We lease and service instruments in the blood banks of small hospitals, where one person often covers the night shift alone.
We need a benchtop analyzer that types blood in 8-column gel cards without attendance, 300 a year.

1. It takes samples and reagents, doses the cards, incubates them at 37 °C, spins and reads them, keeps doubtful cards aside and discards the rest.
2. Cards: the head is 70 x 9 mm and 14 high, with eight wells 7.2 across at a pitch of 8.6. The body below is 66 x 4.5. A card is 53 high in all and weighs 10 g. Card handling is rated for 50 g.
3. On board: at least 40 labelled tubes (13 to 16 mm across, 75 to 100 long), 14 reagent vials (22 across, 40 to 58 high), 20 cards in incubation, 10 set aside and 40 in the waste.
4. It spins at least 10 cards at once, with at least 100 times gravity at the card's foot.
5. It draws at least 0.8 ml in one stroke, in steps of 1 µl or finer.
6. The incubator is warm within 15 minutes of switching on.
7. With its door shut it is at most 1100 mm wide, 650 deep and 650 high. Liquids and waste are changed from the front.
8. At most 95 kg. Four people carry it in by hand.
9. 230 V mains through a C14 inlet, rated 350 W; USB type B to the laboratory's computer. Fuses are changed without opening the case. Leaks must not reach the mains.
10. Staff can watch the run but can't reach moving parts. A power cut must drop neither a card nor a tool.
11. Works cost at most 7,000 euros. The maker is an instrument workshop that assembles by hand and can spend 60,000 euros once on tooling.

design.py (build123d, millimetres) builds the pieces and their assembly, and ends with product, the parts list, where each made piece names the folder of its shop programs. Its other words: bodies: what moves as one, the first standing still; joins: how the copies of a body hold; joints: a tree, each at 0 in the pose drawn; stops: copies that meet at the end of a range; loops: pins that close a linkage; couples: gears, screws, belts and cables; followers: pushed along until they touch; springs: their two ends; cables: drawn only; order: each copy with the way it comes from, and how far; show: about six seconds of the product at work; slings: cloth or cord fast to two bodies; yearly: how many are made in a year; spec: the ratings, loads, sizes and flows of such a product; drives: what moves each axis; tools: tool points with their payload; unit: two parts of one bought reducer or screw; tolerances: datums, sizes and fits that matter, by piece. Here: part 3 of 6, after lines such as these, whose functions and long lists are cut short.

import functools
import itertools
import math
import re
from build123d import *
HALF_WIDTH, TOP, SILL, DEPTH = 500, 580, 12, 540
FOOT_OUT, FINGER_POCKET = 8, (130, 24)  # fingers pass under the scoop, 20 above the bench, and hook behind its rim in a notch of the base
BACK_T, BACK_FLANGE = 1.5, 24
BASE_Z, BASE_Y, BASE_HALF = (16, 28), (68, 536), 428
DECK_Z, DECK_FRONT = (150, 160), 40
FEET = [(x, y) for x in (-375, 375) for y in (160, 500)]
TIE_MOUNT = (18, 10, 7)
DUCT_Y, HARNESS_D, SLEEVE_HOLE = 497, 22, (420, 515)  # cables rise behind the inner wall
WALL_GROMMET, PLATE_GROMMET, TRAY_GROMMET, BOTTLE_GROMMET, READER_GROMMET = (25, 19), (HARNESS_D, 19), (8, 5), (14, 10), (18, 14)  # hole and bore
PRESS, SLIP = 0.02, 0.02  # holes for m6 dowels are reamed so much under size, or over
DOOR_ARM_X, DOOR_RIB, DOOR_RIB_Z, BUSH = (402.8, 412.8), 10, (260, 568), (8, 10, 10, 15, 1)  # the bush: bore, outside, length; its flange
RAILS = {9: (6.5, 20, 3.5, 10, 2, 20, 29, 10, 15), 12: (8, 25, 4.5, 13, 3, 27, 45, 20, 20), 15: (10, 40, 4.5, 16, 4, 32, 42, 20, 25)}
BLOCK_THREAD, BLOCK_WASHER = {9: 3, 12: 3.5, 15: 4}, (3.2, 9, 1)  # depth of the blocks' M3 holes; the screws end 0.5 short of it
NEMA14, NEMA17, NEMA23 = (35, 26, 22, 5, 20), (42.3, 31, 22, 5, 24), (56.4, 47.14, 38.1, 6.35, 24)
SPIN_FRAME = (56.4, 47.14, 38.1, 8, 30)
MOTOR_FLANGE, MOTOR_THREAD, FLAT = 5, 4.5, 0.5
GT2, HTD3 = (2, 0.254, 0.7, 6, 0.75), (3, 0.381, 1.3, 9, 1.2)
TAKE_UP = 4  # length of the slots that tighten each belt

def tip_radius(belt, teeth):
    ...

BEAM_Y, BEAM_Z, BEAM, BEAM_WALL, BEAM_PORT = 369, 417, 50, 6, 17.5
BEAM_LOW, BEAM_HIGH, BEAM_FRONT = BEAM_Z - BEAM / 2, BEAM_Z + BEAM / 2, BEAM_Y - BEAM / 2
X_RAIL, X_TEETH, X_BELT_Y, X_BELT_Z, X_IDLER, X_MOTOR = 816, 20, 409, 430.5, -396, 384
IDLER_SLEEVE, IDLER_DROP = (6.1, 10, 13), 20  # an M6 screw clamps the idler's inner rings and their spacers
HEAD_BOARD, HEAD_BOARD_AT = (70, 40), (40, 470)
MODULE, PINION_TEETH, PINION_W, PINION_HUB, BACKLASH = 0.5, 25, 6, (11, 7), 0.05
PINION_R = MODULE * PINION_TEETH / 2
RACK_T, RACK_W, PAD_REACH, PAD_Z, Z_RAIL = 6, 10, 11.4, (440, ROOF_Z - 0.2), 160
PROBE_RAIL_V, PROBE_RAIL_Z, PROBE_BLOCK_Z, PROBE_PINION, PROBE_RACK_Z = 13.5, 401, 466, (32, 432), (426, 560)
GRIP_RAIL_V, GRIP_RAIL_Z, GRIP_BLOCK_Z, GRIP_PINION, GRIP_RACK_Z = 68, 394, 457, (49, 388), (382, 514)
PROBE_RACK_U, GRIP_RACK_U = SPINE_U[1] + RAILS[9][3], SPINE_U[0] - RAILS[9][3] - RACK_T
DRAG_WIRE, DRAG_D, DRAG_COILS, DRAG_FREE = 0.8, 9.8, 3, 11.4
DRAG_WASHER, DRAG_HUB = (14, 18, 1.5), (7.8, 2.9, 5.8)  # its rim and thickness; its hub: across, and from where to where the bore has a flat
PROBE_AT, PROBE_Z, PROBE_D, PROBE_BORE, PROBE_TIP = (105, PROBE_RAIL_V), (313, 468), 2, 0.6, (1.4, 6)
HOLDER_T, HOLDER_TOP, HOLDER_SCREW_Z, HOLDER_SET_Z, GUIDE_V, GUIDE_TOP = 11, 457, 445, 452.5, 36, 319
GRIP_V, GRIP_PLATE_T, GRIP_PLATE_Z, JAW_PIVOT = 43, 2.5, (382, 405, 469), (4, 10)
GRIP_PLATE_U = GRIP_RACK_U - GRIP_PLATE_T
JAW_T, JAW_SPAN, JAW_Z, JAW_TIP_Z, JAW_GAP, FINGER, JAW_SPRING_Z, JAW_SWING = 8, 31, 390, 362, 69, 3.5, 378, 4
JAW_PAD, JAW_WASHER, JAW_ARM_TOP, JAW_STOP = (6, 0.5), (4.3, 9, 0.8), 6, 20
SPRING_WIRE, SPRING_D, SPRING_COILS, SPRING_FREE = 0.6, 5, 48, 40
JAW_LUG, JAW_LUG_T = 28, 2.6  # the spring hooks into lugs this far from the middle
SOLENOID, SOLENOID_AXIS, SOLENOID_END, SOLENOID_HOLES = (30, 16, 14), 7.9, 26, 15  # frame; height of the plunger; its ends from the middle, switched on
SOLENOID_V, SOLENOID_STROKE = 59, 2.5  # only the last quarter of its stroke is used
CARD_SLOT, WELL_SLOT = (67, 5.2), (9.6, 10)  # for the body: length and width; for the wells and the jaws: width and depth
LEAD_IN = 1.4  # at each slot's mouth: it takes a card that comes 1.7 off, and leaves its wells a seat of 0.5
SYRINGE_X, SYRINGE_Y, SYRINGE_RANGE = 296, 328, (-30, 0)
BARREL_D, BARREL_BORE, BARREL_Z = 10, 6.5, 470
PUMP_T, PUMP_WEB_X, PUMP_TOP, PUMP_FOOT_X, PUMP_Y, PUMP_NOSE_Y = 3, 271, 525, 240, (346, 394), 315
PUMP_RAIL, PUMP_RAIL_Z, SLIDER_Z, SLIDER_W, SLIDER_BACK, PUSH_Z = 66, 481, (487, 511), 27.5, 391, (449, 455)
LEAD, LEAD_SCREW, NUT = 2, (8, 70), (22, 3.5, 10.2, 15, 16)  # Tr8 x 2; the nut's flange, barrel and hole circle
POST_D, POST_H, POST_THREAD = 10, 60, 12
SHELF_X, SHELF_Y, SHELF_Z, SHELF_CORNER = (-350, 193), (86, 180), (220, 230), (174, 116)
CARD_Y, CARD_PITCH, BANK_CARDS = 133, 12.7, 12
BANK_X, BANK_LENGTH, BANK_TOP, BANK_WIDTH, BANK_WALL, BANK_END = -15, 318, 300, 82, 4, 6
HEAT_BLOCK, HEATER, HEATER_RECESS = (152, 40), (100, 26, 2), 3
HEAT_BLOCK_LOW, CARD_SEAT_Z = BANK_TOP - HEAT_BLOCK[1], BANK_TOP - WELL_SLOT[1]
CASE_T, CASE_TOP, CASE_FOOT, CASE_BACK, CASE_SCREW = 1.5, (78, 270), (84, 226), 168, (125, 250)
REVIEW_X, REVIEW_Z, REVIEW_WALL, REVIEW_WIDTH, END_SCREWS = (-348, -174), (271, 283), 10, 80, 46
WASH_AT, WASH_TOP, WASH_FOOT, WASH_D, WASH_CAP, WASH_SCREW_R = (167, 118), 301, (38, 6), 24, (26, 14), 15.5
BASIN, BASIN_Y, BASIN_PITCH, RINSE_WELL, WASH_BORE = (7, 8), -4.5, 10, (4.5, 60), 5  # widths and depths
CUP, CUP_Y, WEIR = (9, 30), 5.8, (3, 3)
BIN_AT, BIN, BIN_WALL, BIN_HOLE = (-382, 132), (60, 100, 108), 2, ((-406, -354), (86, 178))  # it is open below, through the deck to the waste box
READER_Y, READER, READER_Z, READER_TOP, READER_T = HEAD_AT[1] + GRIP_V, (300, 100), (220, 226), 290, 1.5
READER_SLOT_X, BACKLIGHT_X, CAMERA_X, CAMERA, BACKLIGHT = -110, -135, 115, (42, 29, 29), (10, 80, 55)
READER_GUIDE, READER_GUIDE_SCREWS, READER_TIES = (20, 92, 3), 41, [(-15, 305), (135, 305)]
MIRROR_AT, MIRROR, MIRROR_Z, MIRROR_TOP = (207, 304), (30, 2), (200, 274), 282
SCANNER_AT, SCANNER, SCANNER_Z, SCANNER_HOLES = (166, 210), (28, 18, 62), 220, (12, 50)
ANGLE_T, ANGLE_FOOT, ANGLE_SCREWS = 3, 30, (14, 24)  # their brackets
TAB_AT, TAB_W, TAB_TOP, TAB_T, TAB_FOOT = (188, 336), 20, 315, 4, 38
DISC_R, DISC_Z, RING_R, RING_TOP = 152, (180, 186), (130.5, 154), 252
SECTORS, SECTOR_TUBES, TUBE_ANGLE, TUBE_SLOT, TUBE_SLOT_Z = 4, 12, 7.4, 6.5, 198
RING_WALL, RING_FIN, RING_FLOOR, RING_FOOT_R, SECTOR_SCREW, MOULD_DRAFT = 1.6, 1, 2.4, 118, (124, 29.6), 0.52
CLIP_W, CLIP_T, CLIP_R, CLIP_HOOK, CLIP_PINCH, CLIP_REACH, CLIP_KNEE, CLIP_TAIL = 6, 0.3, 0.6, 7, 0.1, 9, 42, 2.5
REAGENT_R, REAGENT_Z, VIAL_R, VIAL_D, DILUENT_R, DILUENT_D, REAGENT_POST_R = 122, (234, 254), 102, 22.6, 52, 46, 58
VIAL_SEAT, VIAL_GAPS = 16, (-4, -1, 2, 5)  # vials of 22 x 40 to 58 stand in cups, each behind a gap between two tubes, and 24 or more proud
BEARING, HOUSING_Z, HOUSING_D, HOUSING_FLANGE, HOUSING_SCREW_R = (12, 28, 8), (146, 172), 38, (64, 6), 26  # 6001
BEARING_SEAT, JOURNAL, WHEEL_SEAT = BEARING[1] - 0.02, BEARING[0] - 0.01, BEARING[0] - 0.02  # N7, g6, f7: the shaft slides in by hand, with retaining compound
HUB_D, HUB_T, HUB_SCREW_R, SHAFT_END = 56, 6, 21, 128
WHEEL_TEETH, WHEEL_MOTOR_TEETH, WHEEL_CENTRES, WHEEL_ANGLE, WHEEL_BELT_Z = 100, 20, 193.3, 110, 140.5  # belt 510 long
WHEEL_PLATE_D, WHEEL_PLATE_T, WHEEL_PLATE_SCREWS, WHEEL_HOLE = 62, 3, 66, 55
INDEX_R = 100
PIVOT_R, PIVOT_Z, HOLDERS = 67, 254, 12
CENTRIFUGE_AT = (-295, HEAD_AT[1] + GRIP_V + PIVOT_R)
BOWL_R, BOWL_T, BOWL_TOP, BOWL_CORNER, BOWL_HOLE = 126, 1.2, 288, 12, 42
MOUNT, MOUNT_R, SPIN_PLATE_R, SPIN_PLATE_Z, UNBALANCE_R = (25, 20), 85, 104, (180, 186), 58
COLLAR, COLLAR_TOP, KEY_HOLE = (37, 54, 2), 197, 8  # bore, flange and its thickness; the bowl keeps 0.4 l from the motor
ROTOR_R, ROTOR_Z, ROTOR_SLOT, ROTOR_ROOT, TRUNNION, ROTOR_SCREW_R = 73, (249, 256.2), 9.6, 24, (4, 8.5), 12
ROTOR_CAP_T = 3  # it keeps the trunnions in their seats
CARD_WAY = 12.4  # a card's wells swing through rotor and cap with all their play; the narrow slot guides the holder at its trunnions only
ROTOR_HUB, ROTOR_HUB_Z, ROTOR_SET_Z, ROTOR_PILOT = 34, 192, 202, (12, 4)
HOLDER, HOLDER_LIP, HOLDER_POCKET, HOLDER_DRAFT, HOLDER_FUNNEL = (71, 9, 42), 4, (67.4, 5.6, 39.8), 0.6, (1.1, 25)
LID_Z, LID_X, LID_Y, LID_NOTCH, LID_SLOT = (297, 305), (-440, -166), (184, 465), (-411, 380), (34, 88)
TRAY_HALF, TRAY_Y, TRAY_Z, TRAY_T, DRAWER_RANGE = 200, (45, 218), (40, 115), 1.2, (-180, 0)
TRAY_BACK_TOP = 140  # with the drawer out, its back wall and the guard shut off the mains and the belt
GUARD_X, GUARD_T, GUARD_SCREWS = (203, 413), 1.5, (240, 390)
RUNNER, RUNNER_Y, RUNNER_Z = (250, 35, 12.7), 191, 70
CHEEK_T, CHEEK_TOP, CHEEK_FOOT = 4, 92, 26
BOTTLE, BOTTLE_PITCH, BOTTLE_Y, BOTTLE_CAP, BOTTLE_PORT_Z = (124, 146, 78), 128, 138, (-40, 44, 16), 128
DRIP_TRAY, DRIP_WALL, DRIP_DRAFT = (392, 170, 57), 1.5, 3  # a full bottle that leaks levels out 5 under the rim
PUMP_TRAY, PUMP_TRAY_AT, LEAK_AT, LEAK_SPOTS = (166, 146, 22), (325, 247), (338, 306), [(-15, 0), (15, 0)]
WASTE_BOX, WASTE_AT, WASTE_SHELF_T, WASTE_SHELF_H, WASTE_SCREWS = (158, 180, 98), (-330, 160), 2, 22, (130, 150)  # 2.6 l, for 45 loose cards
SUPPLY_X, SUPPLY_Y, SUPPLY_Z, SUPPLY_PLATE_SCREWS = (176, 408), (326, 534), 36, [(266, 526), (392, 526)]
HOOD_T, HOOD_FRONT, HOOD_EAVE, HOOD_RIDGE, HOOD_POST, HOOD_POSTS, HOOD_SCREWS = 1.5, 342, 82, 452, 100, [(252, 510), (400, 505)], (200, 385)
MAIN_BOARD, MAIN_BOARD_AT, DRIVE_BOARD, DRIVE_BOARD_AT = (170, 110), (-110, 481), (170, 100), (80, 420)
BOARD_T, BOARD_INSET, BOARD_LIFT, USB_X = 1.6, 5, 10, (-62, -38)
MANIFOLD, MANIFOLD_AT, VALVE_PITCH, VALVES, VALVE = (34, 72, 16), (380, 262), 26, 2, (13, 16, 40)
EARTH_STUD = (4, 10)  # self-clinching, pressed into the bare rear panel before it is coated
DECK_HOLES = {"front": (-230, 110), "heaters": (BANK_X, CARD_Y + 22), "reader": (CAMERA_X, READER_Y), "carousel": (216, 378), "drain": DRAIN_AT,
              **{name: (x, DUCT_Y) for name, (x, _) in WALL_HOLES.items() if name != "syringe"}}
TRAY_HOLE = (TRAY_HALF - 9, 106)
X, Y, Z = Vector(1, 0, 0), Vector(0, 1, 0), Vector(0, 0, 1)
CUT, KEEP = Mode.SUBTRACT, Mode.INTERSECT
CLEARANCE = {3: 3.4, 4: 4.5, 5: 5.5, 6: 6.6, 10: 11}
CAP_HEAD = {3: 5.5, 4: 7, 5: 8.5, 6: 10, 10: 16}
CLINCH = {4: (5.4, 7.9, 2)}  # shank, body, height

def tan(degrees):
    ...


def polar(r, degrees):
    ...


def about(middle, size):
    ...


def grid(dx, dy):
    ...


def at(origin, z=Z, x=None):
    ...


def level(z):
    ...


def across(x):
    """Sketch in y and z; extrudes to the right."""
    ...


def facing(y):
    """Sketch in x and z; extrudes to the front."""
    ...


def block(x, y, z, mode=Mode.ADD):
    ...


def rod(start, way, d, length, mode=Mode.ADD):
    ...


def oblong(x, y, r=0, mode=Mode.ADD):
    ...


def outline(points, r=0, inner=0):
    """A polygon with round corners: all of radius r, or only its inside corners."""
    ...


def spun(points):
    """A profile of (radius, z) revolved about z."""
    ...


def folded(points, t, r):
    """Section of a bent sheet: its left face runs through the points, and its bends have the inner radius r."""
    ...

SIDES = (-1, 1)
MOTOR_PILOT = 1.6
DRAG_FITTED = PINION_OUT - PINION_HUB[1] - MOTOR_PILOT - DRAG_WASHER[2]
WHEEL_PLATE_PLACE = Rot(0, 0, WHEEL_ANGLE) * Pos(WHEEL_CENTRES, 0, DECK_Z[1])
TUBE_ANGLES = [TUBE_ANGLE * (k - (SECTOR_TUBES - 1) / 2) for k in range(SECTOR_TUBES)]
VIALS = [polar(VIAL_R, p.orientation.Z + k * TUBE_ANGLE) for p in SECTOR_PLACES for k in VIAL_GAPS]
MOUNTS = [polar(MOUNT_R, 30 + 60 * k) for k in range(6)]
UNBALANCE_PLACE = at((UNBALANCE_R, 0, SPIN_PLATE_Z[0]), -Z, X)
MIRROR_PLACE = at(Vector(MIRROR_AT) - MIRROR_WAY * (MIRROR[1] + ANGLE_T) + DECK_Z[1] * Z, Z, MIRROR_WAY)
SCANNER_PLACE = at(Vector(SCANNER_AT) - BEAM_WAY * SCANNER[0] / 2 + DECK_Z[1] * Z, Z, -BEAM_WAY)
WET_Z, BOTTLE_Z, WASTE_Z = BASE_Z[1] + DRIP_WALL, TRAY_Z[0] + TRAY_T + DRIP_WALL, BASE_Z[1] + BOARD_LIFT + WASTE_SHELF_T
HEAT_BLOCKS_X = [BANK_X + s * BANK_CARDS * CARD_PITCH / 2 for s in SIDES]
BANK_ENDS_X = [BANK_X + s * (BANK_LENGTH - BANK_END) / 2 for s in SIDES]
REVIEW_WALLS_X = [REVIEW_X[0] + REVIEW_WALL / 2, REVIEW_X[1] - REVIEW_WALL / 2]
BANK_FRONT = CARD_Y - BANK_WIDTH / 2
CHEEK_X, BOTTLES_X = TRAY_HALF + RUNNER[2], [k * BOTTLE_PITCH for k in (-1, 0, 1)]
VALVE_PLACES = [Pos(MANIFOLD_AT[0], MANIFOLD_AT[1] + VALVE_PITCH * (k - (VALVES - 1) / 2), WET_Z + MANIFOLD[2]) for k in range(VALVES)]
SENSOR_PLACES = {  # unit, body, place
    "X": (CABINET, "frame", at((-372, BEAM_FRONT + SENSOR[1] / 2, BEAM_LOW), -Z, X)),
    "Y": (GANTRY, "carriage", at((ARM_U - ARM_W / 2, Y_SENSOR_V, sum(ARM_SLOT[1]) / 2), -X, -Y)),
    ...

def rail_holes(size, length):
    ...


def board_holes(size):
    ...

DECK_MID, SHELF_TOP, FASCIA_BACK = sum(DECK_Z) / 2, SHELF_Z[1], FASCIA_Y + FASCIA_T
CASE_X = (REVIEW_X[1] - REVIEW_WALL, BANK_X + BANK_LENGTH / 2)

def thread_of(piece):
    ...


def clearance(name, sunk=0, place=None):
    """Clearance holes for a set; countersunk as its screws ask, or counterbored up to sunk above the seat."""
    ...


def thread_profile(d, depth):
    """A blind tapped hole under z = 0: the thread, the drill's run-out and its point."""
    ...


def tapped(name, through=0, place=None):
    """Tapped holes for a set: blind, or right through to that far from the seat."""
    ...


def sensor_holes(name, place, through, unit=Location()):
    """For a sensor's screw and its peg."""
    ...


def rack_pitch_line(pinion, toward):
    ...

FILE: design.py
def rack(u, pinion, toward, span, rail_v, screws, blank, holder=None):
    """A rack with the pad that sits on its rail's block. Its teeth point along v (toward), and a tooth stands at the pinion's height."""
    line, step = rack_pitch_line(pinion, toward), math.pi * MODULE
    tip, root = line + toward * MODULE, line - toward * 1.25 * MODULE
    with BuildPart() as bar:
        with BuildSketch(across(u)) as side:
            oblong((tip - toward * RACK_W, tip), span)
            oblong((rail_v - toward * PAD_REACH, tip), PAD_Z)
            fillet([v for v in side.vertices() if abs(v.X - (tip - toward * RACK_W)) < 0.01 and span[0] < v.Y < span[1]], 3.5)
            if not blank:
                mouth, floor = step / 4 + BACKLASH / 2 + MODULE * tan(20), step / 4 + BACKLASH / 2 - 1.25 * MODULE * tan(20)
                with Locations(*[(0, z) for z in rack_gaps(pinion, span)]):
                    add(outline([(tip, -mouth), (root, -floor), (root, floor), (tip, mouth)]), mode=CUT)
        extrude(amount=RACK_T)
        clearance(screws, sunk=3 if holder else 0)
        if holder:
            tapped(holder, through=20)
    return bar.part


def rack_gaps(pinion, span):
    step = math.pi * MODULE
    return [z for k in range(-10, 100) if span[0] + 1 < (z := pinion[1] + (k + 0.5) * step) < span[1] - 1]


def make_probe_rack(blank=False):
    return rack(PROBE_RACK_U, PROBE_PINION, 1, PROBE_RACK_Z, PROBE_RAIL_V, "probe rack", blank, "probe holder")


def make_gripper_rack(blank=False):
    return rack(GRIP_RACK_U, GRIP_PINION, -1, GRIP_RACK_Z, GRIP_RAIL_V, "gripper rack", blank)


def make_pinion(blank=False):
    """Involute teeth on z = 0, a tooth on +x; the hub lies under them."""
    base, tip, root = PINION_R * math.cos(math.radians(20)), PINION_R + MODULE, PINION_R - 1.25 * MODULE

    def half_angle(r):
        roll = math.acos(base / max(r, base))
        return math.degrees((math.pi * MODULE / 2 - BACKLASH) / (2 * PINION_R) + tan(20) - math.radians(20) - math.tan(roll) + roll)

    with BuildPart() as pinion:
        with BuildSketch():
            Circle(tip if blank else root)
            if not blank:
                with BuildSketch(mode=Mode.PRIVATE) as tooth:
                    with BuildLine():
                        for s in SIDES:
                            ThreePointArc(*[polar(r, s * half_angle(r)) for r in (base, PINION_R, tip)])
                        Line(polar(tip, -half_angle(tip)), polar(tip, half_angle(tip)))
                        Polyline(*[polar(r, s * half_angle(base)) for r, s in ((base, -1), (root - 0.2, -1), (root - 0.2, 1), (base, 1))])
                    make_face()
                with PolarLocations(0, PINION_TEETH):
                    add(tooth.sketch)
        extrude(amount=PINION_W)
        rod((0, 0, 0), -Z, *PINION_HUB)
        rod((0, 0, PINION_W), -Z, NEMA14[3], PINION_W + PINION_HUB[1], CUT)
        rod((0, 0, -PINION_HUB[1] / 2), X, 3, PINION_HUB[0], CUT)
    return pinion.part


def make_probe_holder():  # insulates the probe for level sensing
    u = PROBE_RACK_U + RACK_T
    with BuildPart() as holder:
        block((u, u + HOLDER_T), about(PROBE_RAIL_V, 2 * PAD_REACH), (PAD_Z[0], HOLDER_TOP))
        rod((*PROBE_AT, PROBE_Z[1]), -Z, PROBE_D + 0.05, 40, CUT)
        clearance("probe holder")
        rod((PROBE_AT[0], 0, HOLDER_SET_Z), Y, 3, 30, CUT)
    return holder.part


def make_probe():
    """Stepped, with its tip on z = 0."""
    length, (tip, step) = PROBE_Z[1] - PROBE_Z[0], PROBE_TIP
    return spun([(PROBE_BORE / 2, 0), (tip / 2, 0), (tip / 2, step - 2), (PROBE_D / 2, step), (PROBE_D / 2, length), (PROBE_BORE / 2, length)])


def make_gripper_plate():
    low, bar, top = GRIP_PLATE_Z
    left, neck, right = GRIP_V - JAW_SPAN - 6, SOLENOID_V - SOLENOID[1] / 2, GRIP_RAIL_V + PAD_REACH
    with BuildPart() as plate:
        with BuildSketch(across(GRIP_PLATE_U)):
            add(outline([(left, low), (right, low), (right, top), (neck, top), (neck, bar), (left, bar)], 2))
        extrude(amount=GRIP_PLATE_T)
        for name in ("gripper rack", "solenoid", "jaw stop"):
            clearance(name)
        tapped("jaws", through=5)
    return plate.part


def jaw(arm):
    """A lever about its pivot, the origin: x points inward, y up. arm: the outline of its inner arm."""
    face, tip, lug, hook = JAW_SPAN - JAW_GAP / 2, JAW_TIP_Z - JAW_Z, JAW_SPAN - JAW_LUG, JAW_SPRING_Z - JAW_Z
    seat, back = face - JAW_PAD[1], face - FINGER
    with BuildPart() as lever:
        with BuildSketch():
            add(outline([(back, tip), (seat - 1, tip), (seat, tip + 1), (seat, hook - 8), (lug, hook - 4), (lug, -6), *arm, (back + 2, 5), (back, 3)], inner=1.6))
            Circle(JAW_PIVOT[0] / 2 + 0.025, mode=CUT)
            with Locations((lug - 2, hook)):  # the spring's hook
                Circle(0.75, mode=CUT)
        extrude(amount=JAW_T / 2, both=True)
        for s in SIDES:  # the lug is thin enough for the hook
            with BuildSketch(level(s * JAW_LUG_T / 2)):
                oblong((lug - 6, lug + 6), (hook - 10, hook + 4.5), 2)
            extrude(amount=s * JAW_T, mode=CUT)
    return lever.part


def make_front_jaw():  # the solenoid's pin bears on the end of its arm
    end = SOLENOID_V - GRIP_V + JAW_SPAN + 3
    return jaw([(9, -1), (JAW_SPAN - 5, 1), (JAW_SPAN - 1, -2), (JAW_SPAN, -2), (JAW_SPAN + 4, 1.5), (end, 2.5), (end, JAW_ARM_TOP), (4, JAW_ARM_TOP)])


def make_rear_jaw():  # its arm lies under the nose of the front jaw's
    return jaw([(JAW_SPAN + 2, -6), (JAW_SPAN + 2, -2), (9, -2), (4, 5)])


def make_jaw_spring():
    return sleeve(SPRING_D - 2 * SPRING_WIRE, SPRING_D, 2 * JAW_LUG)


def make_drag_spring():
    return sleeve(DRAG_D - 2 * DRAG_WIRE, DRAG_D, DRAG_FITTED)


def make_drag_washer():
    """Its rim rubs on z = 0, and the flat in its bore turns it with the shaft."""
    (rim, outer, t), (hub, low, top), r = DRAG_WASHER, DRAG_HUB, NEMA14[3] / 2 + 0.05
    with BuildPart() as washer:
        add(spun([(0, low), (r, low), (r, 0.5), (rim / 2, 0.5), (rim / 2, 0), (outer / 2, 0), (outer / 2, t), (hub / 2, t), (hub / 2, top), (0, top)]))
        with BuildSketch(level(low)):
            Circle(r)
            oblong((r - FLAT, 2 * r), about(0, 4 * r), mode=CUT)
        extrude(amount=top - low, mode=CUT)
    return washer.part


def board(size):
    with BuildPart() as bare:
        with BuildSketch():
            RectangleRounded(*size, 2)
            with Locations(*board_holes(size)):
                Circle(1.6, mode=CUT)
        extrude(amount=BOARD_T)
    return bare.part


def make_head_board():
    return board(HEAD_BOARD)


def make_main_board():
    return board(MAIN_BOARD)


def make_drive_board():
    return board(DRIVE_BOARD)


# ================================================================ syringe pump


def make_pump_frame():
    right, web = SYRINGE_X + NEMA17[0] / 2 + 1, PUMP_WEB_X - PUMP_T
    with BuildPart() as frame:
        with BuildSketch(facing(PUMP_Y[1])):
            add(folded([(PUMP_FOOT_X, BEAM_HIGH + PUMP_T), (web, BEAM_HIGH + PUMP_T), (web, PUMP_TOP), (right, PUMP_TOP)], PUMP_T, PUMP_T))
        extrude(amount=PUMP_Y[1] - PUMP_Y[0])
        block((SYRINGE_X - 16, right), (PUMP_NOSE_Y, PUMP_Y[0]), (PUMP_TOP - PUMP_T, PUMP_TOP))
        rod((SYRINGE_X, BEAM_Y, PUMP_TOP), -Z, NEMA17[2] + 0.5, PUMP_T, CUT)
        rod((SYRINGE_X, SYRINGE_Y, PUMP_TOP), -Z, BARREL_D + 0.5, PUMP_T, CUT)
        for name in ("pump frame", "pump motor", "syringe valve"):
            clearance(name)
        tapped("pump rail", through=8)
        sensor_holes("syringe", SENSOR_PLACES["syringe"][2], 12)
    return frame.part


def make_pump_slider():
    """Its back passes 3 from the home sensor."""
    (low, high), (foot, seat), front = SLIDER_Z, PUSH_Z, BEAM_FRONT - 2
    with BuildPart() as slider:
        with BuildSketch(across(PUMP_WEB_X + RAILS[9][3])):
            add(outline([(SYRINGE_Y - 7, foot), (front, foot), (front, low), (SLIDER_BACK, low), (SLIDER_BACK, high), (BEAM_Y - 16, high), (front - 6, low + 8),
                         (front - 6, seat), (SYRINGE_Y - 7, seat)], inner=4.5))
        extrude(amount=SLIDER_W)
        rod((SYRINGE_X, BEAM_Y, high), -Z, NUT[2] + 0.2, high - low, CUT)
        clearance("pump slider")
        clearance("plunger")
        tapped("lead nut")
    return slider.part


# ================================================================ card deck and reader


def post(height):
    r, chamfer_size = POST_D / 2, 0.4
    with BuildPart() as pillar:
        add(spun([(0, 0), (r - chamfer_size, 0), (r, chamfer_size), (r, height - chamfer_size), (r - chamfer_size, height), (0, height)]))
        with Locations(Pos(0, 0, height), Rot(180, 0, 0)):
            add(spun(thread_profile(4, POST_THREAD)), mode=CUT)
    return pillar.part


def make_post():
    return post(POST_H)


def make_lid_post():
    return post(LID_Z[0] - DECK_Z[1])


def make_reagent_post():
    return post(REAGENT_Z[0] - DISC_Z[1])


def make_card_shelf():
    (left, right), (front, back) = SHELF_X, SHELF_Y
    with BuildPart() as shelf:
        with BuildSketch(level(SHELF_Z[0])):
            add(outline([(left, front), (right, front), (right, SHELF_CORNER[1]), (SHELF_CORNER[0], back), (left, back)], 2))
            for name, d in (("drain", 14), ("heaters", HARNESS_D)):
                with Locations(DECK_HOLES[name]):
                    Circle(d / 2, mode=CUT)
        extrude(amount=SHELF_Z[1] - SHELF_Z[0])
        for name in ("card shelf", "review rack", "bank ends"):
            clearance(name)
        tapped("wash station", through=20)
    return shelf.part


def slot_middles(middle):
    return [(middle + CARD_PITCH * (k - (BANK_CARDS - 1) / 2), CARD_Y) for k in range(BANK_CARDS)]


def card_slots(middle, size, mode=CUT):
    with Locations(*slot_middles(middle)):
        SlotOverall(*size, rotation=90, mode=mode)


def lead_ins(middles, z):
    """Chamfers at the mouths of card slots."""
    with BuildPart(mode=Mode.PRIVATE) as funnel:
        with BuildSketch():
            SlotOverall(CARD_SLOT[0] + 2 * LEAD_IN, CARD_SLOT[1] + 2 * LEAD_IN, rotation=90)
        extrude(amount=-LEAD_IN - 0.5, taper=45)
    with Locations(*[(x, y, z) for x, y in middles]):
        add(funnel.part, mode=CUT)


def make_review_rack(blank=False):
    with BuildPart() as rack_top:
        with BuildSketch(level(REVIEW_Z[0])):
            oblong(REVIEW_X, about(CARD_Y, REVIEW_WIDTH))
            card_slots(sum(REVIEW_X) / 2, CARD_SLOT)
        extrude(amount=REVIEW_Z[1] - REVIEW_Z[0])
        if not blank:
            lead_ins(slot_middles(sum(REVIEW_X) / 2), REVIEW_Z[1])
        tapped("review rack", through=70)
    return rack_top.part


def make_review_wall():
    """Drawn as the right one, which also takes the incubator's case."""
    with BuildPart() as wall:
        block(about(REVIEW_WALLS_X[1], REVIEW_WALL), about(CARD_Y, REVIEW_WIDTH), (SHELF_TOP, REVIEW_Z[0]))
        clearance("review rack")
        tapped("incubator case", through=12)
    return wall.part


def make_bank_end():
    """Drawn as the right one."""
    with BuildPart() as end:
        block(about(BANK_ENDS_X[1], BANK_END), about(CARD_Y, BANK_WIDTH), (SHELF_TOP, BANK_TOP))
        tapped("bank ends")
        tapped("bank walls")
        tapped("incubator case", through=12)
    return end.part


def make_bank_wall():
    """Drawn as the front one."""
    with BuildPart() as wall:
        block(about(BANK_X, BANK_LENGTH), (BANK_FRONT - BANK_WALL, BANK_FRONT), (SHELF_TOP, BANK_TOP))
        clearance("bank walls")
        clearance("heat blocks")
    return wall.part


def make_heat_block(blank=False):
    """Drawn as the left one. It warms the cards' wells between its ribs, and their columns in its slots."""
    middle, back = HEAT_BLOCKS_X[0], BANK_FRONT + BANK_WIDTH
    with BuildPart() as heat:
        with BuildSketch(level(BANK_TOP)):
            oblong(about(middle, HEAT_BLOCK[0]), (BANK_FRONT, back))
            card_slots(middle, CARD_SLOT)
        extrude(amount=-HEAT_BLOCK[1])
        with BuildSketch(level(BANK_TOP)):  # open at both ends, for the jaws
            card_slots(middle, (2 * BANK_WIDTH, WELL_SLOT[0]), Mode.ADD)
        extrude(amount=-WELL_SLOT[1], mode=CUT)
        if not blank:
            lead_ins(slot_middles(middle), CARD_SEAT_Z)
        with BuildSketch(level(HEAT_BLOCK_LOW)):  # the heater's recess
            with Locations((middle, back - HEATER_RECESS + 7)):
                SlotOverall(HEATER[0] + 18, 14)
        extrude(amount=HEATER[1] + 1, mode=CUT)
        tapped("heat blocks")
    return heat.part


def make_incubator_case():
    (nose, top), (chin, foot), (left, right), bend = CASE_TOP, CASE_FOOT, CASE_X, 2 * CASE_T
    down = Vector(0, chin - nose, foot - top).normalized()
    with BuildPart() as case:
        with BuildSketch(across(left + CASE_T)):
            add(folded([CASE_FOOT, CASE_TOP, (BANK_FRONT - BANK_WALL - 0.2, top)], CASE_T, CASE_T))
        extrude(amount=right - left - 2 * CASE_T)
        with BuildPart(mode=Mode.PRIVATE) as cheeks:
            with BuildSketch(Plane(origin=Vector(0, nose, top) + down * (bend + 1), x_dir=X, z_dir=-down)):
                add(folded([(right + CASE_T, CASE_BACK - nose), (right + CASE_T, 0), (left - CASE_T, 0), (left - CASE_T, CASE_BACK - nose)], CASE_T, CASE_T))
            extrude(amount=-34)
            block((left - 5, right + 5), (0, CASE_BACK), (0, top), KEEP)
        add(cheeks.part)
        clearance("incubator case")
    return case.part


def make_wash_station(blank=False):
    """It stands on z = 0."""
    tall, foot, cap, place = WASH_TOP - SHELF_TOP, WASH_FOOT[0] / 2, WASH_CAP[0] / 2, Pos(*WASH_AT, SHELF_TOP)
    with BuildPart() as station:
        add(spun([(0, 0), (foot, 0), (foot, WASH_FOOT[1]), (WASH_D / 2, WASH_FOOT[1]), (WASH_D / 2, tall - WASH_CAP[1] - 2), (cap, tall - WASH_CAP[1]), (cap, tall - 1), (cap - 1, tall), (0, tall)]))
        if not blank:
            with BuildSketch(level(tall)):
                with Locations((0, BASIN_Y)):
                    SlotCenterToCenter(BASIN_PITCH, BASIN[0])
            extrude(amount=-BASIN[1], mode=CUT)
            with BuildSketch(level(tall)):  # the cup is washed over this weir
                SlotCenterToCenter(2 * WEIR[0], WEIR[0], rotation=90)
            extrude(amount=-WEIR[1], mode=CUT)
            for spot, (d, depth) in (((0, CUP_Y), CUP), ((-BASIN_PITCH / 2, BASIN_Y), RINSE_WELL)):
                with Locations((*spot, tall)):
                    add(spun([(0, 0), (d / 2, 0), (d / 2, -depth), (0, -depth - d / 2 * tan(31))]), mode=CUT)
            rod((BASIN_PITCH / 2, BASIN_Y, 0), Z, WASH_BORE, tall, CUT)
            tapped("wash drain", place=place)
            clearance("wash station", place=place)
    return station.part


def make_card_bin():
    with BuildPart() as tube:
        with BuildSketch():
            Rectangle(*BIN[:2])
            Rectangle(BIN[0] - 2 * BIN_WALL, BIN[1] - 2 * BIN_WALL, mode=CUT)
        extrude(amount=BIN[2])
    return tube.part


def make_reader_plate():
    with BuildPart() as plate:
        with BuildSketch(level(READER_Z[0])):
            oblong(about(0, READER[0]), about(READER_Y, READER[1]), 3)
            with Locations((CAMERA_X, READER_Y)):  # cable way
                Circle(READER_GROMMET[0] / 2, mode=CUT)
        extrude(amount=READER_Z[1] - READER_Z[0])
        clearance("reader plate")
        tapped("reader hood")
    return plate.part


def make_reader_hood():
    x, y, low, bend = READER[0] / 2 + READER_T, READER[1] / 2 + READER_T, READER_Z[0] - 3, 2 * READER_T
    with BuildPart() as hood:
        with BuildSketch(across(0)):
            add(folded([(READER_Y - y, low), (READER_Y - y, READER_TOP), (READER_Y + y, READER_TOP), (READER_Y + y, low)], READER_T, READER_T))
        extrude(amount=x - bend, both=True)
        with BuildSketch(facing(READER_Y)):
            add(folded([(-x, low), (-x, READER_TOP), (x, READER_TOP), (x, low)], READER_T, READER_T))
        extrude(amount=y - bend, both=True)
        with BuildSketch(level(READER_TOP)):
            with Locations((READER_SLOT_X, READER_Y)):
                SlotOverall(CARD_SLOT[0] + 2 * LEAD_IN, CARD_SLOT[1] + 2 * LEAD_IN, rotation=90)
        extrude(amount=-READER_T, mode=CUT)
        for name in ("reader hood", "camera", "backlight", "reader guide", "reader ties"):
            clearance(name)
    return hood.part


def make_reader_guide(blank=False):
    top = READER_TOP - READER_T
    with BuildPart() as guide:
        with BuildSketch(level(top)):
            with Locations((READER_SLOT_X, READER_Y)):
                RectangleRounded(*READER_GUIDE[:2], 2)
                SlotOverall(*CARD_SLOT, rotation=90, mode=CUT)
        extrude(amount=-READER_GUIDE[2])
        if not blank:
            lead_ins([(READER_SLOT_X, READER_Y)], top)
        tapped("reader guide", through=8)
    return guide.part


def angle_bracket(width, top, place, *screws):
    with BuildPart() as bracket:
        with BuildSketch(Plane.XZ):
            add(folded([(ANGLE_FOOT, 0), (0, 0), (0, top - DECK_Z[1])], ANGLE_T, ANGLE_T))
        extrude(amount=width / 2, both=True)
        for name in screws:
            clearance(name, place=place)
    return bracket.part


def make_mirror_bracket():
    return angle_bracket(MIRROR[0], MIRROR_TOP, MIRROR_PLACE, "mirror bracket")


def make_scanner_bracket():
    return angle_bracket(SCANNER[1], SCANNER_Z + SCANNER[2] - 4, SCANNER_PLACE, "scanner bracket", "scanner")


def make_label_tab():
    with BuildPart() as tab:
        with BuildSketch(across(TAB_AT[0])):
            add(folded([(TAB_AT[1] + TAB_FOOT, DECK_Z[1]), (TAB_AT[1], DECK_Z[1]), (TAB_AT[1], TAB_TOP)], TAB_T, TAB_T))
        extrude(amount=TAB_W / 2, both=True)
        clearance("tab")
    return tab.part


# ================================================================ carousel


def make_carousel_housing():  # for two 6001 bearings
    (low, high), seat, body, flange, deck = HOUSING_Z, BEARING_SEAT / 2, HOUSING_D / 2, HOUSING_FLANGE[0] / 2, DECK_Z[1]
    with BuildPart() as housing:
        add(spun([(seat + 0.5, low), (body - 0.5, low), (body, low + 0.5), (body, deck), (flange, deck), (flange, deck + HOUSING_FLANGE[1]), (body, deck + HOUSING_FLANGE[1]),
                  (body, high), (seat + 0.5, high), (seat, high - 0.5), (seat, high - BEARING[2]), (seat - 2, high - BEARING[2]), (seat - 2, low + BEARING[2]),
                  (seat, low + BEARING[2]), (seat, low + 0.5)]))
        clearance("housing")
    return housing.part


def make_carousel_shaft():
    r, seat, journal, top = BEARING[0] / 2, WHEEL_SEAT / 2, JOURNAL / 2, DISC_Z[0]
    with BuildPart() as shaft:
        add(spun([(0, SHAFT_END), (seat - 0.5, SHAFT_END), (seat, SHAFT_END + 0.5), (seat, HOUSING_Z[0] - 1), (journal, HOUSING_Z[0]), (journal, HOUSING_Z[1]), (r + 2, HOUSING_Z[1]), (r + 2, top - HUB_T), (HUB_D / 2, top - HUB_T),
                  (HUB_D / 2, top), (10, top), (10, top + 3.5), (9.5, top + 4), (0, top + 4)]))
        block((r - FLAT, r), (-r, r), (SHAFT_END, SHAFT_END + 9), CUT)
        tapped("disc", through=14)
    return shaft.part


def make_carousel_motor_plate():
    with BuildPart() as plate:
        with BuildSketch():
            Circle(WHEEL_PLATE_D / 2)
            SlotCenterToCenter(WHEEL_PLATE_SCREWS, 18, rotation=90)
            Circle(NEMA17[2] / 2 + 0.15, mode=CUT)
            with GridLocations(1, WHEEL_PLATE_SCREWS, 1, 2):  # slots to tighten the belt
                SlotCenterToCenter(TAKE_UP, CLEARANCE[4], mode=CUT)
        extrude(amount=WHEEL_PLATE_T)
        clearance("carousel motor", place=WHEEL_PLATE_PLACE)
    return plate.part


def make_carousel_disc():
    with BuildPart() as disc:
        with BuildSketch(level(DISC_Z[0])):
            Circle(DISC_R)
            Circle(10.1, mode=CUT)
            with Locations((-INDEX_R, 0)):  # index pin
                Circle((5 - PRESS) / 2, mode=CUT)
        extrude(amount=DISC_Z[1] - DISC_Z[0])
        clearance("disc")
        clearance("reagent posts")
        tapped("sectors", through=10)
    return disc.part


def make_tube_sector():
    """Twelve pockets for labelled tubes of 10 to 16, each with a slot for the barcode; drawn about +x."""
    (inner, outer), low = RING_R, DISC_Z[1]
    lean, half = (RING_TOP - low) * tan(MOULD_DRAFT), SECTOR_TUBES * TUBE_ANGLE / 2
    near, far = inner + lean + RING_WALL, outer - lean - RING_WALL - 0.3
    with BuildPart(mode=Mode.PRIVATE) as pocket:
        with BuildSketch(level(RING_TOP)):
            side = [(r, r * tan(TUBE_ANGLE / 2) - RING_FIN / 2) for r in (near, far)]
            add(outline([*side, *[(x, -y) for x, y in side[::-1]]], 3))
        extrude(amount=low + RING_FLOOR - RING_TOP, taper=MOULD_DRAFT)
        with BuildSketch(level(RING_TOP)):
            oblong((far - 4, outer + 3), about(0, TUBE_SLOT))
        extrude(amount=TUBE_SLOT_Z - RING_TOP, taper=MOULD_DRAFT)
    with BuildPart() as sector:
        add(spun([(RING_FOOT_R, low), (outer, low), (outer - lean, RING_TOP), (inner + lean, RING_TOP), (inner, low + RING_FLOOR), (RING_FOOT_R + 0.1, low + RING_FLOOR)]))
        for z, end in ((low, RING_FIN / 2 + lean), (RING_TOP, RING_FIN / 2)):
            with BuildSketch(level(z)):
                apex = -end / math.sin(math.radians(half))
                add(outline([(apex, 0), (apex + 200, -200 * tan(half)), (apex + 200, 200 * tan(half))]))
        loft(ruled=True, mode=KEEP)
        with Locations(*[Rot(0, 0, a) for a in TUBE_ANGLES]):
            add(pocket.part, mode=CUT)
        for s in SIDES:
            rod((*polar(SECTOR_SCREW[0], s * SECTOR_SCREW[1]), low), Z, CLEARANCE[4], RING_FLOOR, CUT)
    return sector.part


def make_tube_spring():
    """Hooks over the sector's inner wall, whose top is the origin, and presses the tube to the slot."""
    jaw_half, top = RING_WALL / 2 + CLIP_T - CLIP_PINCH, CLIP_R + CLIP_T
    with BuildPart() as spring:
        with BuildSketch(Plane.XZ):
            add(folded([(-jaw_half, -CLIP_HOOK), (-jaw_half, top), (jaw_half, top), (jaw_half, -CLIP_HOOK), (jaw_half + CLIP_REACH, -CLIP_KNEE), (jaw_half + CLIP_REACH, -CLIP_KNEE - CLIP_TAIL)], CLIP_T, CLIP_R))
        extrude(amount=CLIP_W / 2, both=True)
    return spring.part


def make_reagent_plate():
    """The vials stand in its cups; the two diluent bottles pass through it and stand on the disc."""
    low, high = REAGENT_Z
    with BuildPart() as plate:
        with BuildSketch(level(low)):
            Circle(REAGENT_R)
            with PolarLocations(DILUENT_R, 2):
                Circle(DILUENT_D / 2, mode=CUT)
        extrude(amount=high - low)
        with BuildSketch(level(high)):
            with Locations(*VIALS):
                Circle(VIAL_D / 2)
        extrude(amount=-VIAL_SEAT, mode=CUT)
        clearance("reagent plate")
    return plate.part


# ================================================================ centrifuge


def make_centrifuge_plate():
    with BuildPart() as plate:
        with BuildSketch(level(SPIN_PLATE_Z[0])):
            add(outline([polar(SPIN_PLATE_R, 30 + 60 * k) for k in range(len(MOUNTS))], 16))
            Circle(SPIN_FRAME[2] / 2 + 0.15, mode=CUT)
        extrude(amount=SPIN_PLATE_Z[1] - SPIN_PLATE_Z[0])
        clearance("bowl")
        tapped("centrifuge motor", through=12)
        sensor_holes("unbalance", UNBALANCE_PLACE, 14)
    return plate.part


def make_bowl():
    """Its inside floor lies on z = 0."""
    floor = SPIN_PLATE_Z[1] + BOWL_T
    with BuildPart() as bowl:
        with BuildSketch(Plane.XZ):
            add(folded([(BOWL_HOLE / 2, 0), (BOWL_R, 0), (BOWL_R, BOWL_TOP - floor)], BOWL_T, BOWL_CORNER))
        revolve(axis=Axis.Z)
        clearance("bowl", place=Pos(0, 0, floor))
        rod((BOWL_R - 5, 0, ROTOR_SET_Z - floor), X, KEY_HOLE, 10, CUT)  # for the key of the hub's set screw, and plugged
    return bowl.part


def make_bowl_collar():
    """It is bedded in sealant on the bowl's floor, z = 0."""
    (bore, flange, t), r, top = COLLAR, BOWL_HOLE / 2 - 0.1, COLLAR_TOP - SPIN_PLATE_Z[1] - BOWL_T
    return spun([(bore / 2, -1), (r, -1), (r, 0), (flange / 2, 0), (flange / 2, t), (r, t), (r, top), (bore / 2, top)])


def make_rotor_hub():
    r, top, bore, end = ROTOR_HUB / 2, ROTOR_Z[0], SPIN_FRAME[3] / 2, SPIN_PLATE_Z[0] + SPIN_FRAME[4] + 3
    with BuildPart() as hub:
        add(spun([(bore, ROTOR_HUB_Z), (r - 0.5, ROTOR_HUB_Z), (r, ROTOR_HUB_Z + 0.5), (r, top), (ROTOR_PILOT[0] / 2, top), (ROTOR_PILOT[0] / 2, top + ROTOR_PILOT[1] - 0.5),
                  (ROTOR_PILOT[0] / 2 - 0.5, top + ROTOR_PILOT[1]), (0, top + ROTOR_PILOT[1]), (0, end + bore * tan(31)), (bore, end)]))
        rod((0, 0, ROTOR_SET_Z), X, 5, r, CUT)
        tapped("rotor")
    return hub.part


def make_rotor():
    way = PIVOT_R + 1 - ROTOR_ROOT
    with BuildPart() as rotor:
        with BuildSketch(level(ROTOR_Z[0])):
            Circle(ROTOR_R)
            Circle(ROTOR_PILOT[0] / 2 + 0.02, mode=CUT)
            with PolarLocations(ROTOR_R, HOLDERS):
                Rectangle(way, ROTOR_SLOT, mode=CUT)
            with PolarLocations(ROTOR_ROOT + way / 2, HOLDERS):
                SlotOverall(way, CARD_WAY, mode=CUT)
        extrude(amount=ROTOR_Z[1] - ROTOR_Z[0])
        with BuildSketch(level(PIVOT_Z - TRUNNION[0] / 2)):  # seats of the trunnions
            with PolarLocations(PIVOT_R, HOLDERS):
                SlotCenterToCenter(2 * TRUNNION[1] + 0.4, TRUNNION[0] + 0.2, rotation=90)
        extrude(amount=2 * TRUNNION[0], mode=CUT)
        clearance("rotor")
    return rotor.part


def make_rotor_cap():
    with BuildPart() as cap:
        with BuildSketch(level(ROTOR_Z[1])):
            Circle(ROTOR_R)
            with PolarLocations(ROTOR_ROOT + ROTOR_R / 2, HOLDERS):
                SlotOverall(ROTOR_R, CARD_WAY, mode=CUT)
        extrude(amount=ROTOR_CAP_T)
        clearance("rotor")
    return cap.part


def make_card_holder():
    """It swings about y on two trunnions; x is radial."""
    with BuildPart() as holder:
        for amount in (HOLDER_LIP, HOLDER_LIP - HOLDER[2]):
            with BuildSketch():
                SlotOverall(*HOLDER[:2])
            extrude(amount=amount, taper=HOLDER_DRAFT)
        rod((0, -TRUNNION[1], 0), Y, TRUNNION[0], 2 * TRUNNION[1])
        with BuildSketch(level(HOLDER_LIP)):
            SlotOverall(*HOLDER_POCKET[:2])
        extrude(amount=-HOLDER_POCKET[2], taper=HOLDER_DRAFT, mode=CUT)
        with BuildSketch(level(HOLDER_LIP)):  # lead-in
            SlotOverall(HOLDER_POCKET[0] + 2 * HOLDER_FUNNEL[0], HOLDER_POCKET[1] + 2 * HOLDER_FUNNEL[0])
        extrude(amount=-HOLDER_LIP, taper=HOLDER_FUNNEL[1], mode=CUT)
    return holder.part


def make_centrifuge_lid():
    (left, right), (front, back) = LID_X, LID_Y
    with BuildPart() as lid:
        with BuildSketch(level(LID_Z[0])):
            add(outline([(left + 22, front), (right - 24, front), (right, front + 16), (right, back), (LID_NOTCH[0], back), LID_NOTCH, (left, LID_NOTCH[1]), (left, front + 26)], 5))
            with Locations((CENTRIFUGE_AT[0] + 3, CENTRIFUGE_AT[1] - PIVOT_R)):  # the gripper's way in
                RectangleRounded(*LID_SLOT, 5, mode=CUT)
        extrude(amount=LID_Z[1] - LID_Z[0])
        clearance("lid")
    return lid.part


# ================================================================ lowest level


def make_drawer_tray():
    (front, back), (low, high), bend = TRAY_Y, TRAY_Z, 2 * TRAY_T
    with BuildPart() as tray:
        with BuildSketch(Plane.YZ):
            add(folded([(back, TRAY_BACK_TOP), (back, low), (front, low), (front, high)], TRAY_T, TRAY_T))
        extrude(amount=TRAY_HALF - bend, both=True)
        with BuildSketch(facing(back - bend)):
            add(folded([(TRAY_HALF, high), (TRAY_HALF, low), (-TRAY_HALF, low), (-TRAY_HALF, high)], TRAY_T, TRAY_T))
        extrude(amount=back - front - 2 * bend)
        for y in (front - 1, back - 2):  # way of the lamps' lead
            rod((TRAY_HOLE[0], y, TRAY_HOLE[1]), Y, TRAY_GROMMET[0], 3, CUT)
        for x in BOTTLES_X:  # way of each bottle's tube and lead
            rod((x, back - 2, BOTTLE_PORT_Z), Y, BOTTLE_GROMMET[0], 3, CUT)
        clearance("tray")
        clearance("blue front")
    return tray.part

def tray_body(size, inset):
    """The solid of a formed tray that stands on z = 0, inset under its outer face."""
    length, width, tall = size
    with BuildPart() as body:
        with BuildSketch(level(tall)):
            RectangleRounded(length - 2 * inset, width - 2 * inset, 10 - inset)
        extrude(amount=inset - tall, taper=DRIP_DRAFT)
        fillet(body.edges().group_by(Axis.Z)[0], 4 - inset)
    return body.part


def make_drip_tray():
    with BuildPart() as tray:
        add(tray_body(DRIP_TRAY, 0))
        add(tray_body(DRIP_TRAY, DRIP_WALL), mode=CUT)
    return tray.part


def make_pump_tray():
    with BuildPart() as tray:
        add(tray_body(PUMP_TRAY, 0))
        add(tray_body(PUMP_TRAY, DRIP_WALL), mode=CUT)
        for name in ("pumps", "manifold", "leak sensor"):
            clearance(name, place=Pos(*PUMP_TRAY_AT, BASE_Z[1]))
    return tray.part


def make_supply_plate():
    with BuildPart() as plate:
        with BuildSketch(level(BASE_Z[1])):
            oblong(SUPPLY_X, SUPPLY_Y, 4)
            with Locations(FEET[-1]):
                Circle(8, mode=CUT)
        extrude(amount=SUPPLY_Z - BASE_Z[1])
        for name in ("supply", "supply plate", "hood foot"):
            clearance(name)
        for name in ("hood posts", "earth"):
            tapped(name, through=12)
    return plate.part


def make_supply_hood():
    foot, roof = SUPPLY_Z + HOOD_T, SUPPLY_Z + HOOD_POST + HOOD_T
    with BuildPart() as hood:
        with BuildSketch(across(SUPPLY_X[0])):
            add(folded([(SUPPLY_Y[0], foot), (HOOD_FRONT, foot), (HOOD_FRONT, HOOD_EAVE), (HOOD_RIDGE, roof), (DEPTH - BACK_T - 1, roof)], HOOD_T, HOOD_T))
        extrude(amount=SUPPLY_X[1] - SUPPLY_X[0])
        for name in ("hood roof", "hood foot"):
            clearance(name)
    return hood.part


def make_waste_shelf():
    """Its underside lies on z = 0; the box slides in from the front."""
    t = WASTE_SHELF_T
    half, front, back = WASTE_BOX[0] / 2 + 2 * t, -WASTE_BOX[1] / 2, WASTE_BOX[1] / 2 + 2 * t
    with BuildPart() as shelf:
        with BuildSketch(facing(back - 2 * t - 2)):
            add(folded([(half, WASTE_SHELF_H), (half, 0), (-half, 0), (-half, WASTE_SHELF_H)], t, t))
        extrude(amount=back - 2 * t - 2 - front)
        with BuildSketch(Plane.YZ):
            add(folded([(back, WASTE_SHELF_H), (back, 0), (front, 0)], t, t))
        extrude(amount=half - 2 * t - 2, both=True)
        rod((FEET[0][0] - WASTE_AT[0], FEET[0][1] - WASTE_AT[1], 0), Z, 16, t, CUT)
        clearance("waste shelf", place=Pos(*WASTE_AT, WASTE_Z - t))
    return shelf.part


def make_drawer_cheek():
    """Drawn as the right one."""
    with BuildPart() as cheek:
        with BuildSketch(facing(RUNNER_Y)):
            add(folded([(CHEEK_X + CHEEK_FOOT, BASE_Z[1]), (CHEEK_X, BASE_Z[1]), (CHEEK_X, CHEEK_TOP)], CHEEK_T, CHEEK_T))
        extrude(amount=RUNNER[0] / 2 - 5, both=True)
        tapped("cheeks", through=18)
        clearance("runners")
    return cheek.part


def make_bay_guard():
    with BuildPart() as guard:
        with BuildSketch(facing(BASE_Y[0])):
            oblong(GUARD_X, (BASE_Z[0], DECK_Z[0] - 1), 3)
            oblong((0, CHEEK_X + 1.5), about(RUNNER_Z, RUNNER[1] + 4), 2, CUT)
        extrude(amount=GUARD_T)
        clearance("guard")
    return guard.part


def make_manifold():
    """Two valves join their side inlets to one gallery; it stands on z = 0."""
    width, length, tall = MANIFOLD
    place = Pos(*MANIFOLD_AT, WET_Z)
    with BuildPart() as manifold:
        block(about(0, width), about(0, length), (0, tall))
        tapped("manifold outlet", place=place)
        tapped("manifold inlets", place=place)
        with Locations(at((0, -length / 2, tall / 2), -Y)):  # the gallery, at the fitting's core size
            add(spun([(0, 0), (0, 16 - length - 2.5 * tan(31)), (2.5, 16 - length), (2.5, 0)]), mode=CUT)
        for y in (p.position.Y - MANIFOLD_AT[1] for p in VALVE_PLACES):
            for x, z in ((0, tall / 2), (-8, 5)):
                rod((x, y, tall), -Z, 1.5, tall - z, CUT)
        clearance("manifold", place=place)
        tapped("valves", place=place)
    return manifold.part


# ================================================================ bought parts


def hex_prism(across_flats, z, height, mode=Mode.ADD):
    with BuildPart(mode=Mode.PRIVATE) as prism:
        with BuildSketch(level(z)):
            RegularPolygon(across_flats / 2, 6, major_radius=False)
        extrude(amount=height)
    add(prism.part, mode=mode)


STANDOFFS = {"Board": (5.5, BOARD_LIFT), "Fascia": (5.5, BEAM_FRONT - FASCIA_BACK), "Hood": (7, HOOD_POST)}  # across flats, length
SHOULDERS = {"Short": (6, 10, 10, 4.5), "Hinge": (BUSH[0], 12, 13, 5.5), "Jaw": (*JAW_PIVOT, 7, 3)}  # ISO 7379: shoulder and head, across and long


@functools.cache
def make_fastener(piece):
    """Its origin is the middle of the face that bears on the work; its thread points to -z."""
    d, length = thread_of(piece)
    kind, r, key = piece.split()[0], d / 2, {3: 2, 4: 2.5, 5: 3, 6: 4, 10: 6}[d]
    shank = [(0, -length), (r - 0.12 * d, -length), (r, 0.12 * d - length)]
    with BuildPart() as screw:
        if kind == "Cap":
            head = CAP_HEAD[d] / 2
            add(spun([*shank, (r, 0), (head, 0), (head, 0.9 * d), (head - 0.08 * d, d), (0, d)]))
            hex_prism(key + 0.5 * (d < 5) + (d >= 5), d, -0.55 * d, CUT)
        elif kind == "Button":
            head, tall = 0.95 * d if d < 6 else 0.875 * d, 0.55 * d
            add(spun([*shank, (r, 0), (head, 0), (head, 0.15 * tall), (0.78 * head, 0.65 * tall), (0.45 * head, tall), (0, tall)]))
            hex_prism(key, tall, -0.8 * tall, CUT)
        elif kind == "Countersunk":
            add(spun([*shank, (r, -0.62 * d), (1.12 * d, 0), (0, 0)]))
            hex_prism(key, 0, -0.4 * d, CUT)
        elif kind == "Set":
            add(spun([*shank, (r, 0), (0, 0)]))
            hex_prism(d / 2, 0, -0.45 * d, CUT)
        elif kind == "Knurled":
            add(spun([*shank, (r, 0), (7.5, 0), (7.5, 4), (6.5, 5), (0, 5)]))
            hex_prism(4, 5, -3, CUT)
        elif kind in SHOULDERS:
            shoulder, grip, head, tall = SHOULDERS[kind]
            add(spun([*shank, (r, 0), (shoulder / 2, 0), (shoulder / 2, grip), (head / 2, grip), (head / 2, grip + tall), (0, grip + tall)]))
            hex_prism(key, grip + tall, -2, CUT)
        elif kind in STANDOFFS:
            hex_prism(STANDOFFS[kind][0], 0, STANDOFFS[kind][1])
            add(spun([*shank, (r, 0), (0, 0)]))
            rod((0, 0, STANDOFFS[kind][1]), -Z, d, female_depth(piece), CUT)
        elif kind == "Rubber":
            add(spun([*shank, (r, 0), (MOUNT[0] / 2, 0), (MOUNT[0] / 2, MOUNT[1]), (r, MOUNT[1]), (r, MOUNT[1] - d), (0, MOUNT[1] - d)]))
        elif kind == "Levelling":
            add(spun([*shank, (r, 0), (r, 6 + FOOT_OUT), (20, 11 + FOOT_OUT), (20, BASE_Z[0] + FOOT_OUT), (0, BASE_Z[0] + FOOT_OUT)]))
            hex_prism(16, 0, 6)  # lock nut
        else:  # barbed tube fitting; the O-ring under its hexagon is left out
            add(spun([*shank, (r, 0), (1.5, 0), (1.5, 14), (0, 14)]))
            hex_prism(8, 0, 6)
            rod((0, 0, 14), -Z, 1.6, 14 + length, CUT)
    return screw.part


def female_depth(piece):
    return min(STANDOFFS[piece.split()[0]][1] - 3, 12)


def make_clinch_nut():
    shank, body, tall = CLINCH[4]
    return spun([(2, -0.9), (shank / 2, -0.9), (shank / 2, 0), (body / 2, 0), (body / 2, tall), (2, tall)])


def make_earth_stud():
    r, length = EARTH_STUD[0] / 2, EARTH_STUD[1]
    return spun([(0, 0), (r, 0), (r, length - 0.5), (r - 0.5, length), (0, length)])


def make_tie_mount():
    with BuildPart() as mount:
        add(cased(TIE_MOUNT, [(0, 0)], depth=TIE_MOUNT[2], r=1))
        for s in SIDES:  # ways for cable ties
            block(about(s * 5.5, 3), about(0, TIE_MOUNT[1]), (2, 4), CUT)
    return mount.part


def make_bowl_plug():
    """The bowl's wall lies from z = 0 up."""
    seat = KEY_HOLE / 2
    return spun([(0, -1.5), (seat, -1.5), (seat + 0.6, 0), (seat, 0), (seat, BOWL_T), (seat + 1.5, BOWL_T), (seat + 1, BOWL_T + 1.5), (0, BOWL_T + 1.5)])


def hex_nut(d, across_flats, height):
    with BuildPart() as nut:
        hex_prism(across_flats, 0, height)
        Hole(d / 2)
    return nut.part


def make_lock_nut():
    with BuildPart() as nut:
        add(hex_nut(3, 5.5, 2.4))
        add(spun([(1.5, 2.4), (2.6, 2.4), (2.2, 4), (1.5, 4)]))
    return nut.part


def grommet(hole, bore, panel):
    """Its panel lies from z = 0 up."""
    seat, rim = hole / 2, hole / 2 + 1.2
    return spun([(bore / 2, -1.5), (rim - 0.7, -1.5), (rim, 0), (seat, 0), (seat, panel), (rim, panel), (rim - 0.7, panel + 1.5), (bore / 2, panel + 1.5)])


def sleeve(bore, outer, length):
    return spun([(bore / 2, 0), (outer / 2, 0), (outer / 2, length), (bore / 2, length)])


def dowel(d, length):
    return spun([(0, 0), (d / 2 - 0.3, 0), (d / 2, 0.5), (d / 2, length - 0.5), (d / 2 - 0.3, length), (0, length)])


def rail(size, length):
    """Its seat lies on z = 0, along x."""
    tall, _, sink = RAILS[size][:3]
    with BuildPart() as bar:
        block(about(0, length), about(0, size), (0, tall))
        for s in SIDES:  # ball tracks
            block(about(0, length), about(s * size / 2, 1.6), (0.55 * tall, 0.75 * tall), CUT)
        with Locations(*[(x, 0, tall) for x in rail_holes(size, length)]):
            CounterBoreHole(1.75, 3, sink)
    return bar.part


def rail_block(size):
    tall, _, _, top, gap, width, length, dx, dy = RAILS[size]
    with BuildPart() as carriage:
        block(about(0, length - 10), about(0, width), (gap, top))
        block(about(0, length), about(0, width - 0.6), (gap, top - 0.5))  # end caps and wipers
        block(about(0, length), about(0, size + 0.1), (0, tall + 0.05), CUT)
        for s in SIDES:  # ball rows
            block(about(0, length), (s * (size / 2 - 0.75), s * (size / 2 + 1)), (0.55 * tall + 0.05, 0.75 * tall - 0.05))
        for x, y in grid(dx, dy):
            rod((x, y, top), -Z, 3, BLOCK_THREAD[size], CUT)
    return carriage.part


def motor_case(frame, length, encoder=0):
    """Its flange lies on z = 0, the body under it; the leads leave at -y."""
    square, pitch, pilot, shaft, _ = frame
    large = square > 50
    with BuildPart() as case:
        with BuildSketch() as section:
            Rectangle(square, square)
            chamfer(section.vertices(), 2 if large else 4)
        extrude(amount=-length)
        for x, y in grid(pitch, pitch):
            rod((x, y, 0), -Z, *((5, MOTOR_FLANGE) if large else (3, MOTOR_THREAD)), CUT)
            if large:
                block(about(1.06 * x, 12), about(1.06 * y, 12), (-length, -MOTOR_FLANGE), CUT)
        rod((0, 0, 0), Z, pilot, MOTOR_PILOT)
        rod((0, 0, MOTOR_PILOT), -Z, shaft + 0.1, 9.6, CUT)
        if encoder:
            rod((0, 0, -length), -Z, 0.8 * square, encoder)
    return case.part


def motor_shaft(frame):
    *_, d, length = frame
    with BuildPart() as shaft:
        add(spun([(0, -7.95), (d / 2, -7.95), (d / 2, length - 0.3), (d / 2 - 0.3, length), (0, length)]))
        block((d / 2 - FLAT, d), (-d, d), (4, length), CUT)
    return shaft.part


def make_lead_screw():
    return spun([(0, -7.95), (2.5, -7.95), (2.5, 2), (LEAD_SCREW[0] / 2, 2), (LEAD_SCREW[0] / 2, LEAD_SCREW[1]), (0, LEAD_SCREW[1])])


def make_lead_nut():
    """Its flange stands on z = 0."""
    flange, t, barrel, length, circle = NUT
    with BuildPart() as nut:
        add(spun([(LEAD_SCREW[0] / 2, t - length), (barrel / 2, t - length), (barrel / 2, 0), (flange / 2, 0), (flange / 2, t), (LEAD_SCREW[0] / 2, t)]))
        with PolarLocations(circle / 2, 4):
            Hole(1.75)
    return nut.part


def pulley(belt, teeth, bore, hub=0, boss=0):
    """The belt runs about z = 0. A drive pulley has a hub of that diameter on +z; an idler has bosses that long over all."""
    r, face = tip_radius(belt, teeth), belt[3] / 2 + 0.5
    with BuildPart() as wheel:
        with BuildSketch():
            Circle(r)
            if hub:
                with PolarLocations(r, teeth):
                    Rectangle(2 * belt[4], 0.6 * belt[0], mode=CUT)
        extrude(amount=face, both=True)
        for s in SIDES:
            rod((0, 0, s * face), s * Z, 2 * r + 4, 1)
        if hub:
            rod((0, 0, face + 1), Z, hub, 6)
            rod((0, 0, face + 4), X, 3, hub, CUT)
        else:
            rod((0, 0, -boss / 2), Z, bore + 4, boss)
        rod((0, 0, -20), Z, bore, 40, CUT)
    return wheel.part


def make_carousel_wheel():
    with BuildPart() as wheel:
        add(pulley(GT2, WHEEL_TEETH, BEARING[0], 22))
        add(Pos(0, 0, WHEEL_BELT_Z - HOUSING_Z[0]) * sleeve(BEARING[0], 16, 2))  # its boss bears on the lower bearing's inner ring
    return wheel.part


def make_x_idler():
    return pulley(HTD3, X_TEETH, IDLER_SLEEVE[1] + 0.04, boss=HTD3[3] + 3)


def make_x_idler_sleeve():
    """The bearings' inner rings with a spacer at each side; the belt runs about z = 0."""
    bore, ring, spacer = (d / 2 for d in IDLER_SLEEVE)
    top, side = BEAM_HIGH - X_BELT_Z, HTD3[3] / 2 + 1.6
    return spun([(bore, top - IDLER_DROP), (spacer, top - IDLER_DROP), (spacer, -side), (ring, -side), (ring, side), (spacer, side), (spacer, top), (bore, top)])


def timing_belt(belt, first, second, centres):
    """Round wheels of so many teeth at the origin and on +x; its teeth are left out."""
    radii = tip_radius(belt, first), tip_radius(belt, second)
    turn = math.degrees(math.acos((radii[0] - radii[1]) / centres))
    with BuildPart() as band:
        with BuildSketch():
            for grow, mode in ((belt[2], Mode.ADD), (0, CUT)):
                a, b = (Vector(polar(r + grow, turn)) for r in radii)
                b += Vector(centres, 0)
                with BuildLine():
                    ThreePointArc(a, (-radii[0] - grow, 0), (a.X, -a.Y))
                    ThreePointArc(b, (centres + radii[1] + grow, 0), (b.X, -b.Y))
                    Line(a, b)
                    Line((a.X, -a.Y), (b.X, -b.Y))
                make_face(mode=mode)
        extrude(amount=belt[3] / 2, both=True)
    return band.part
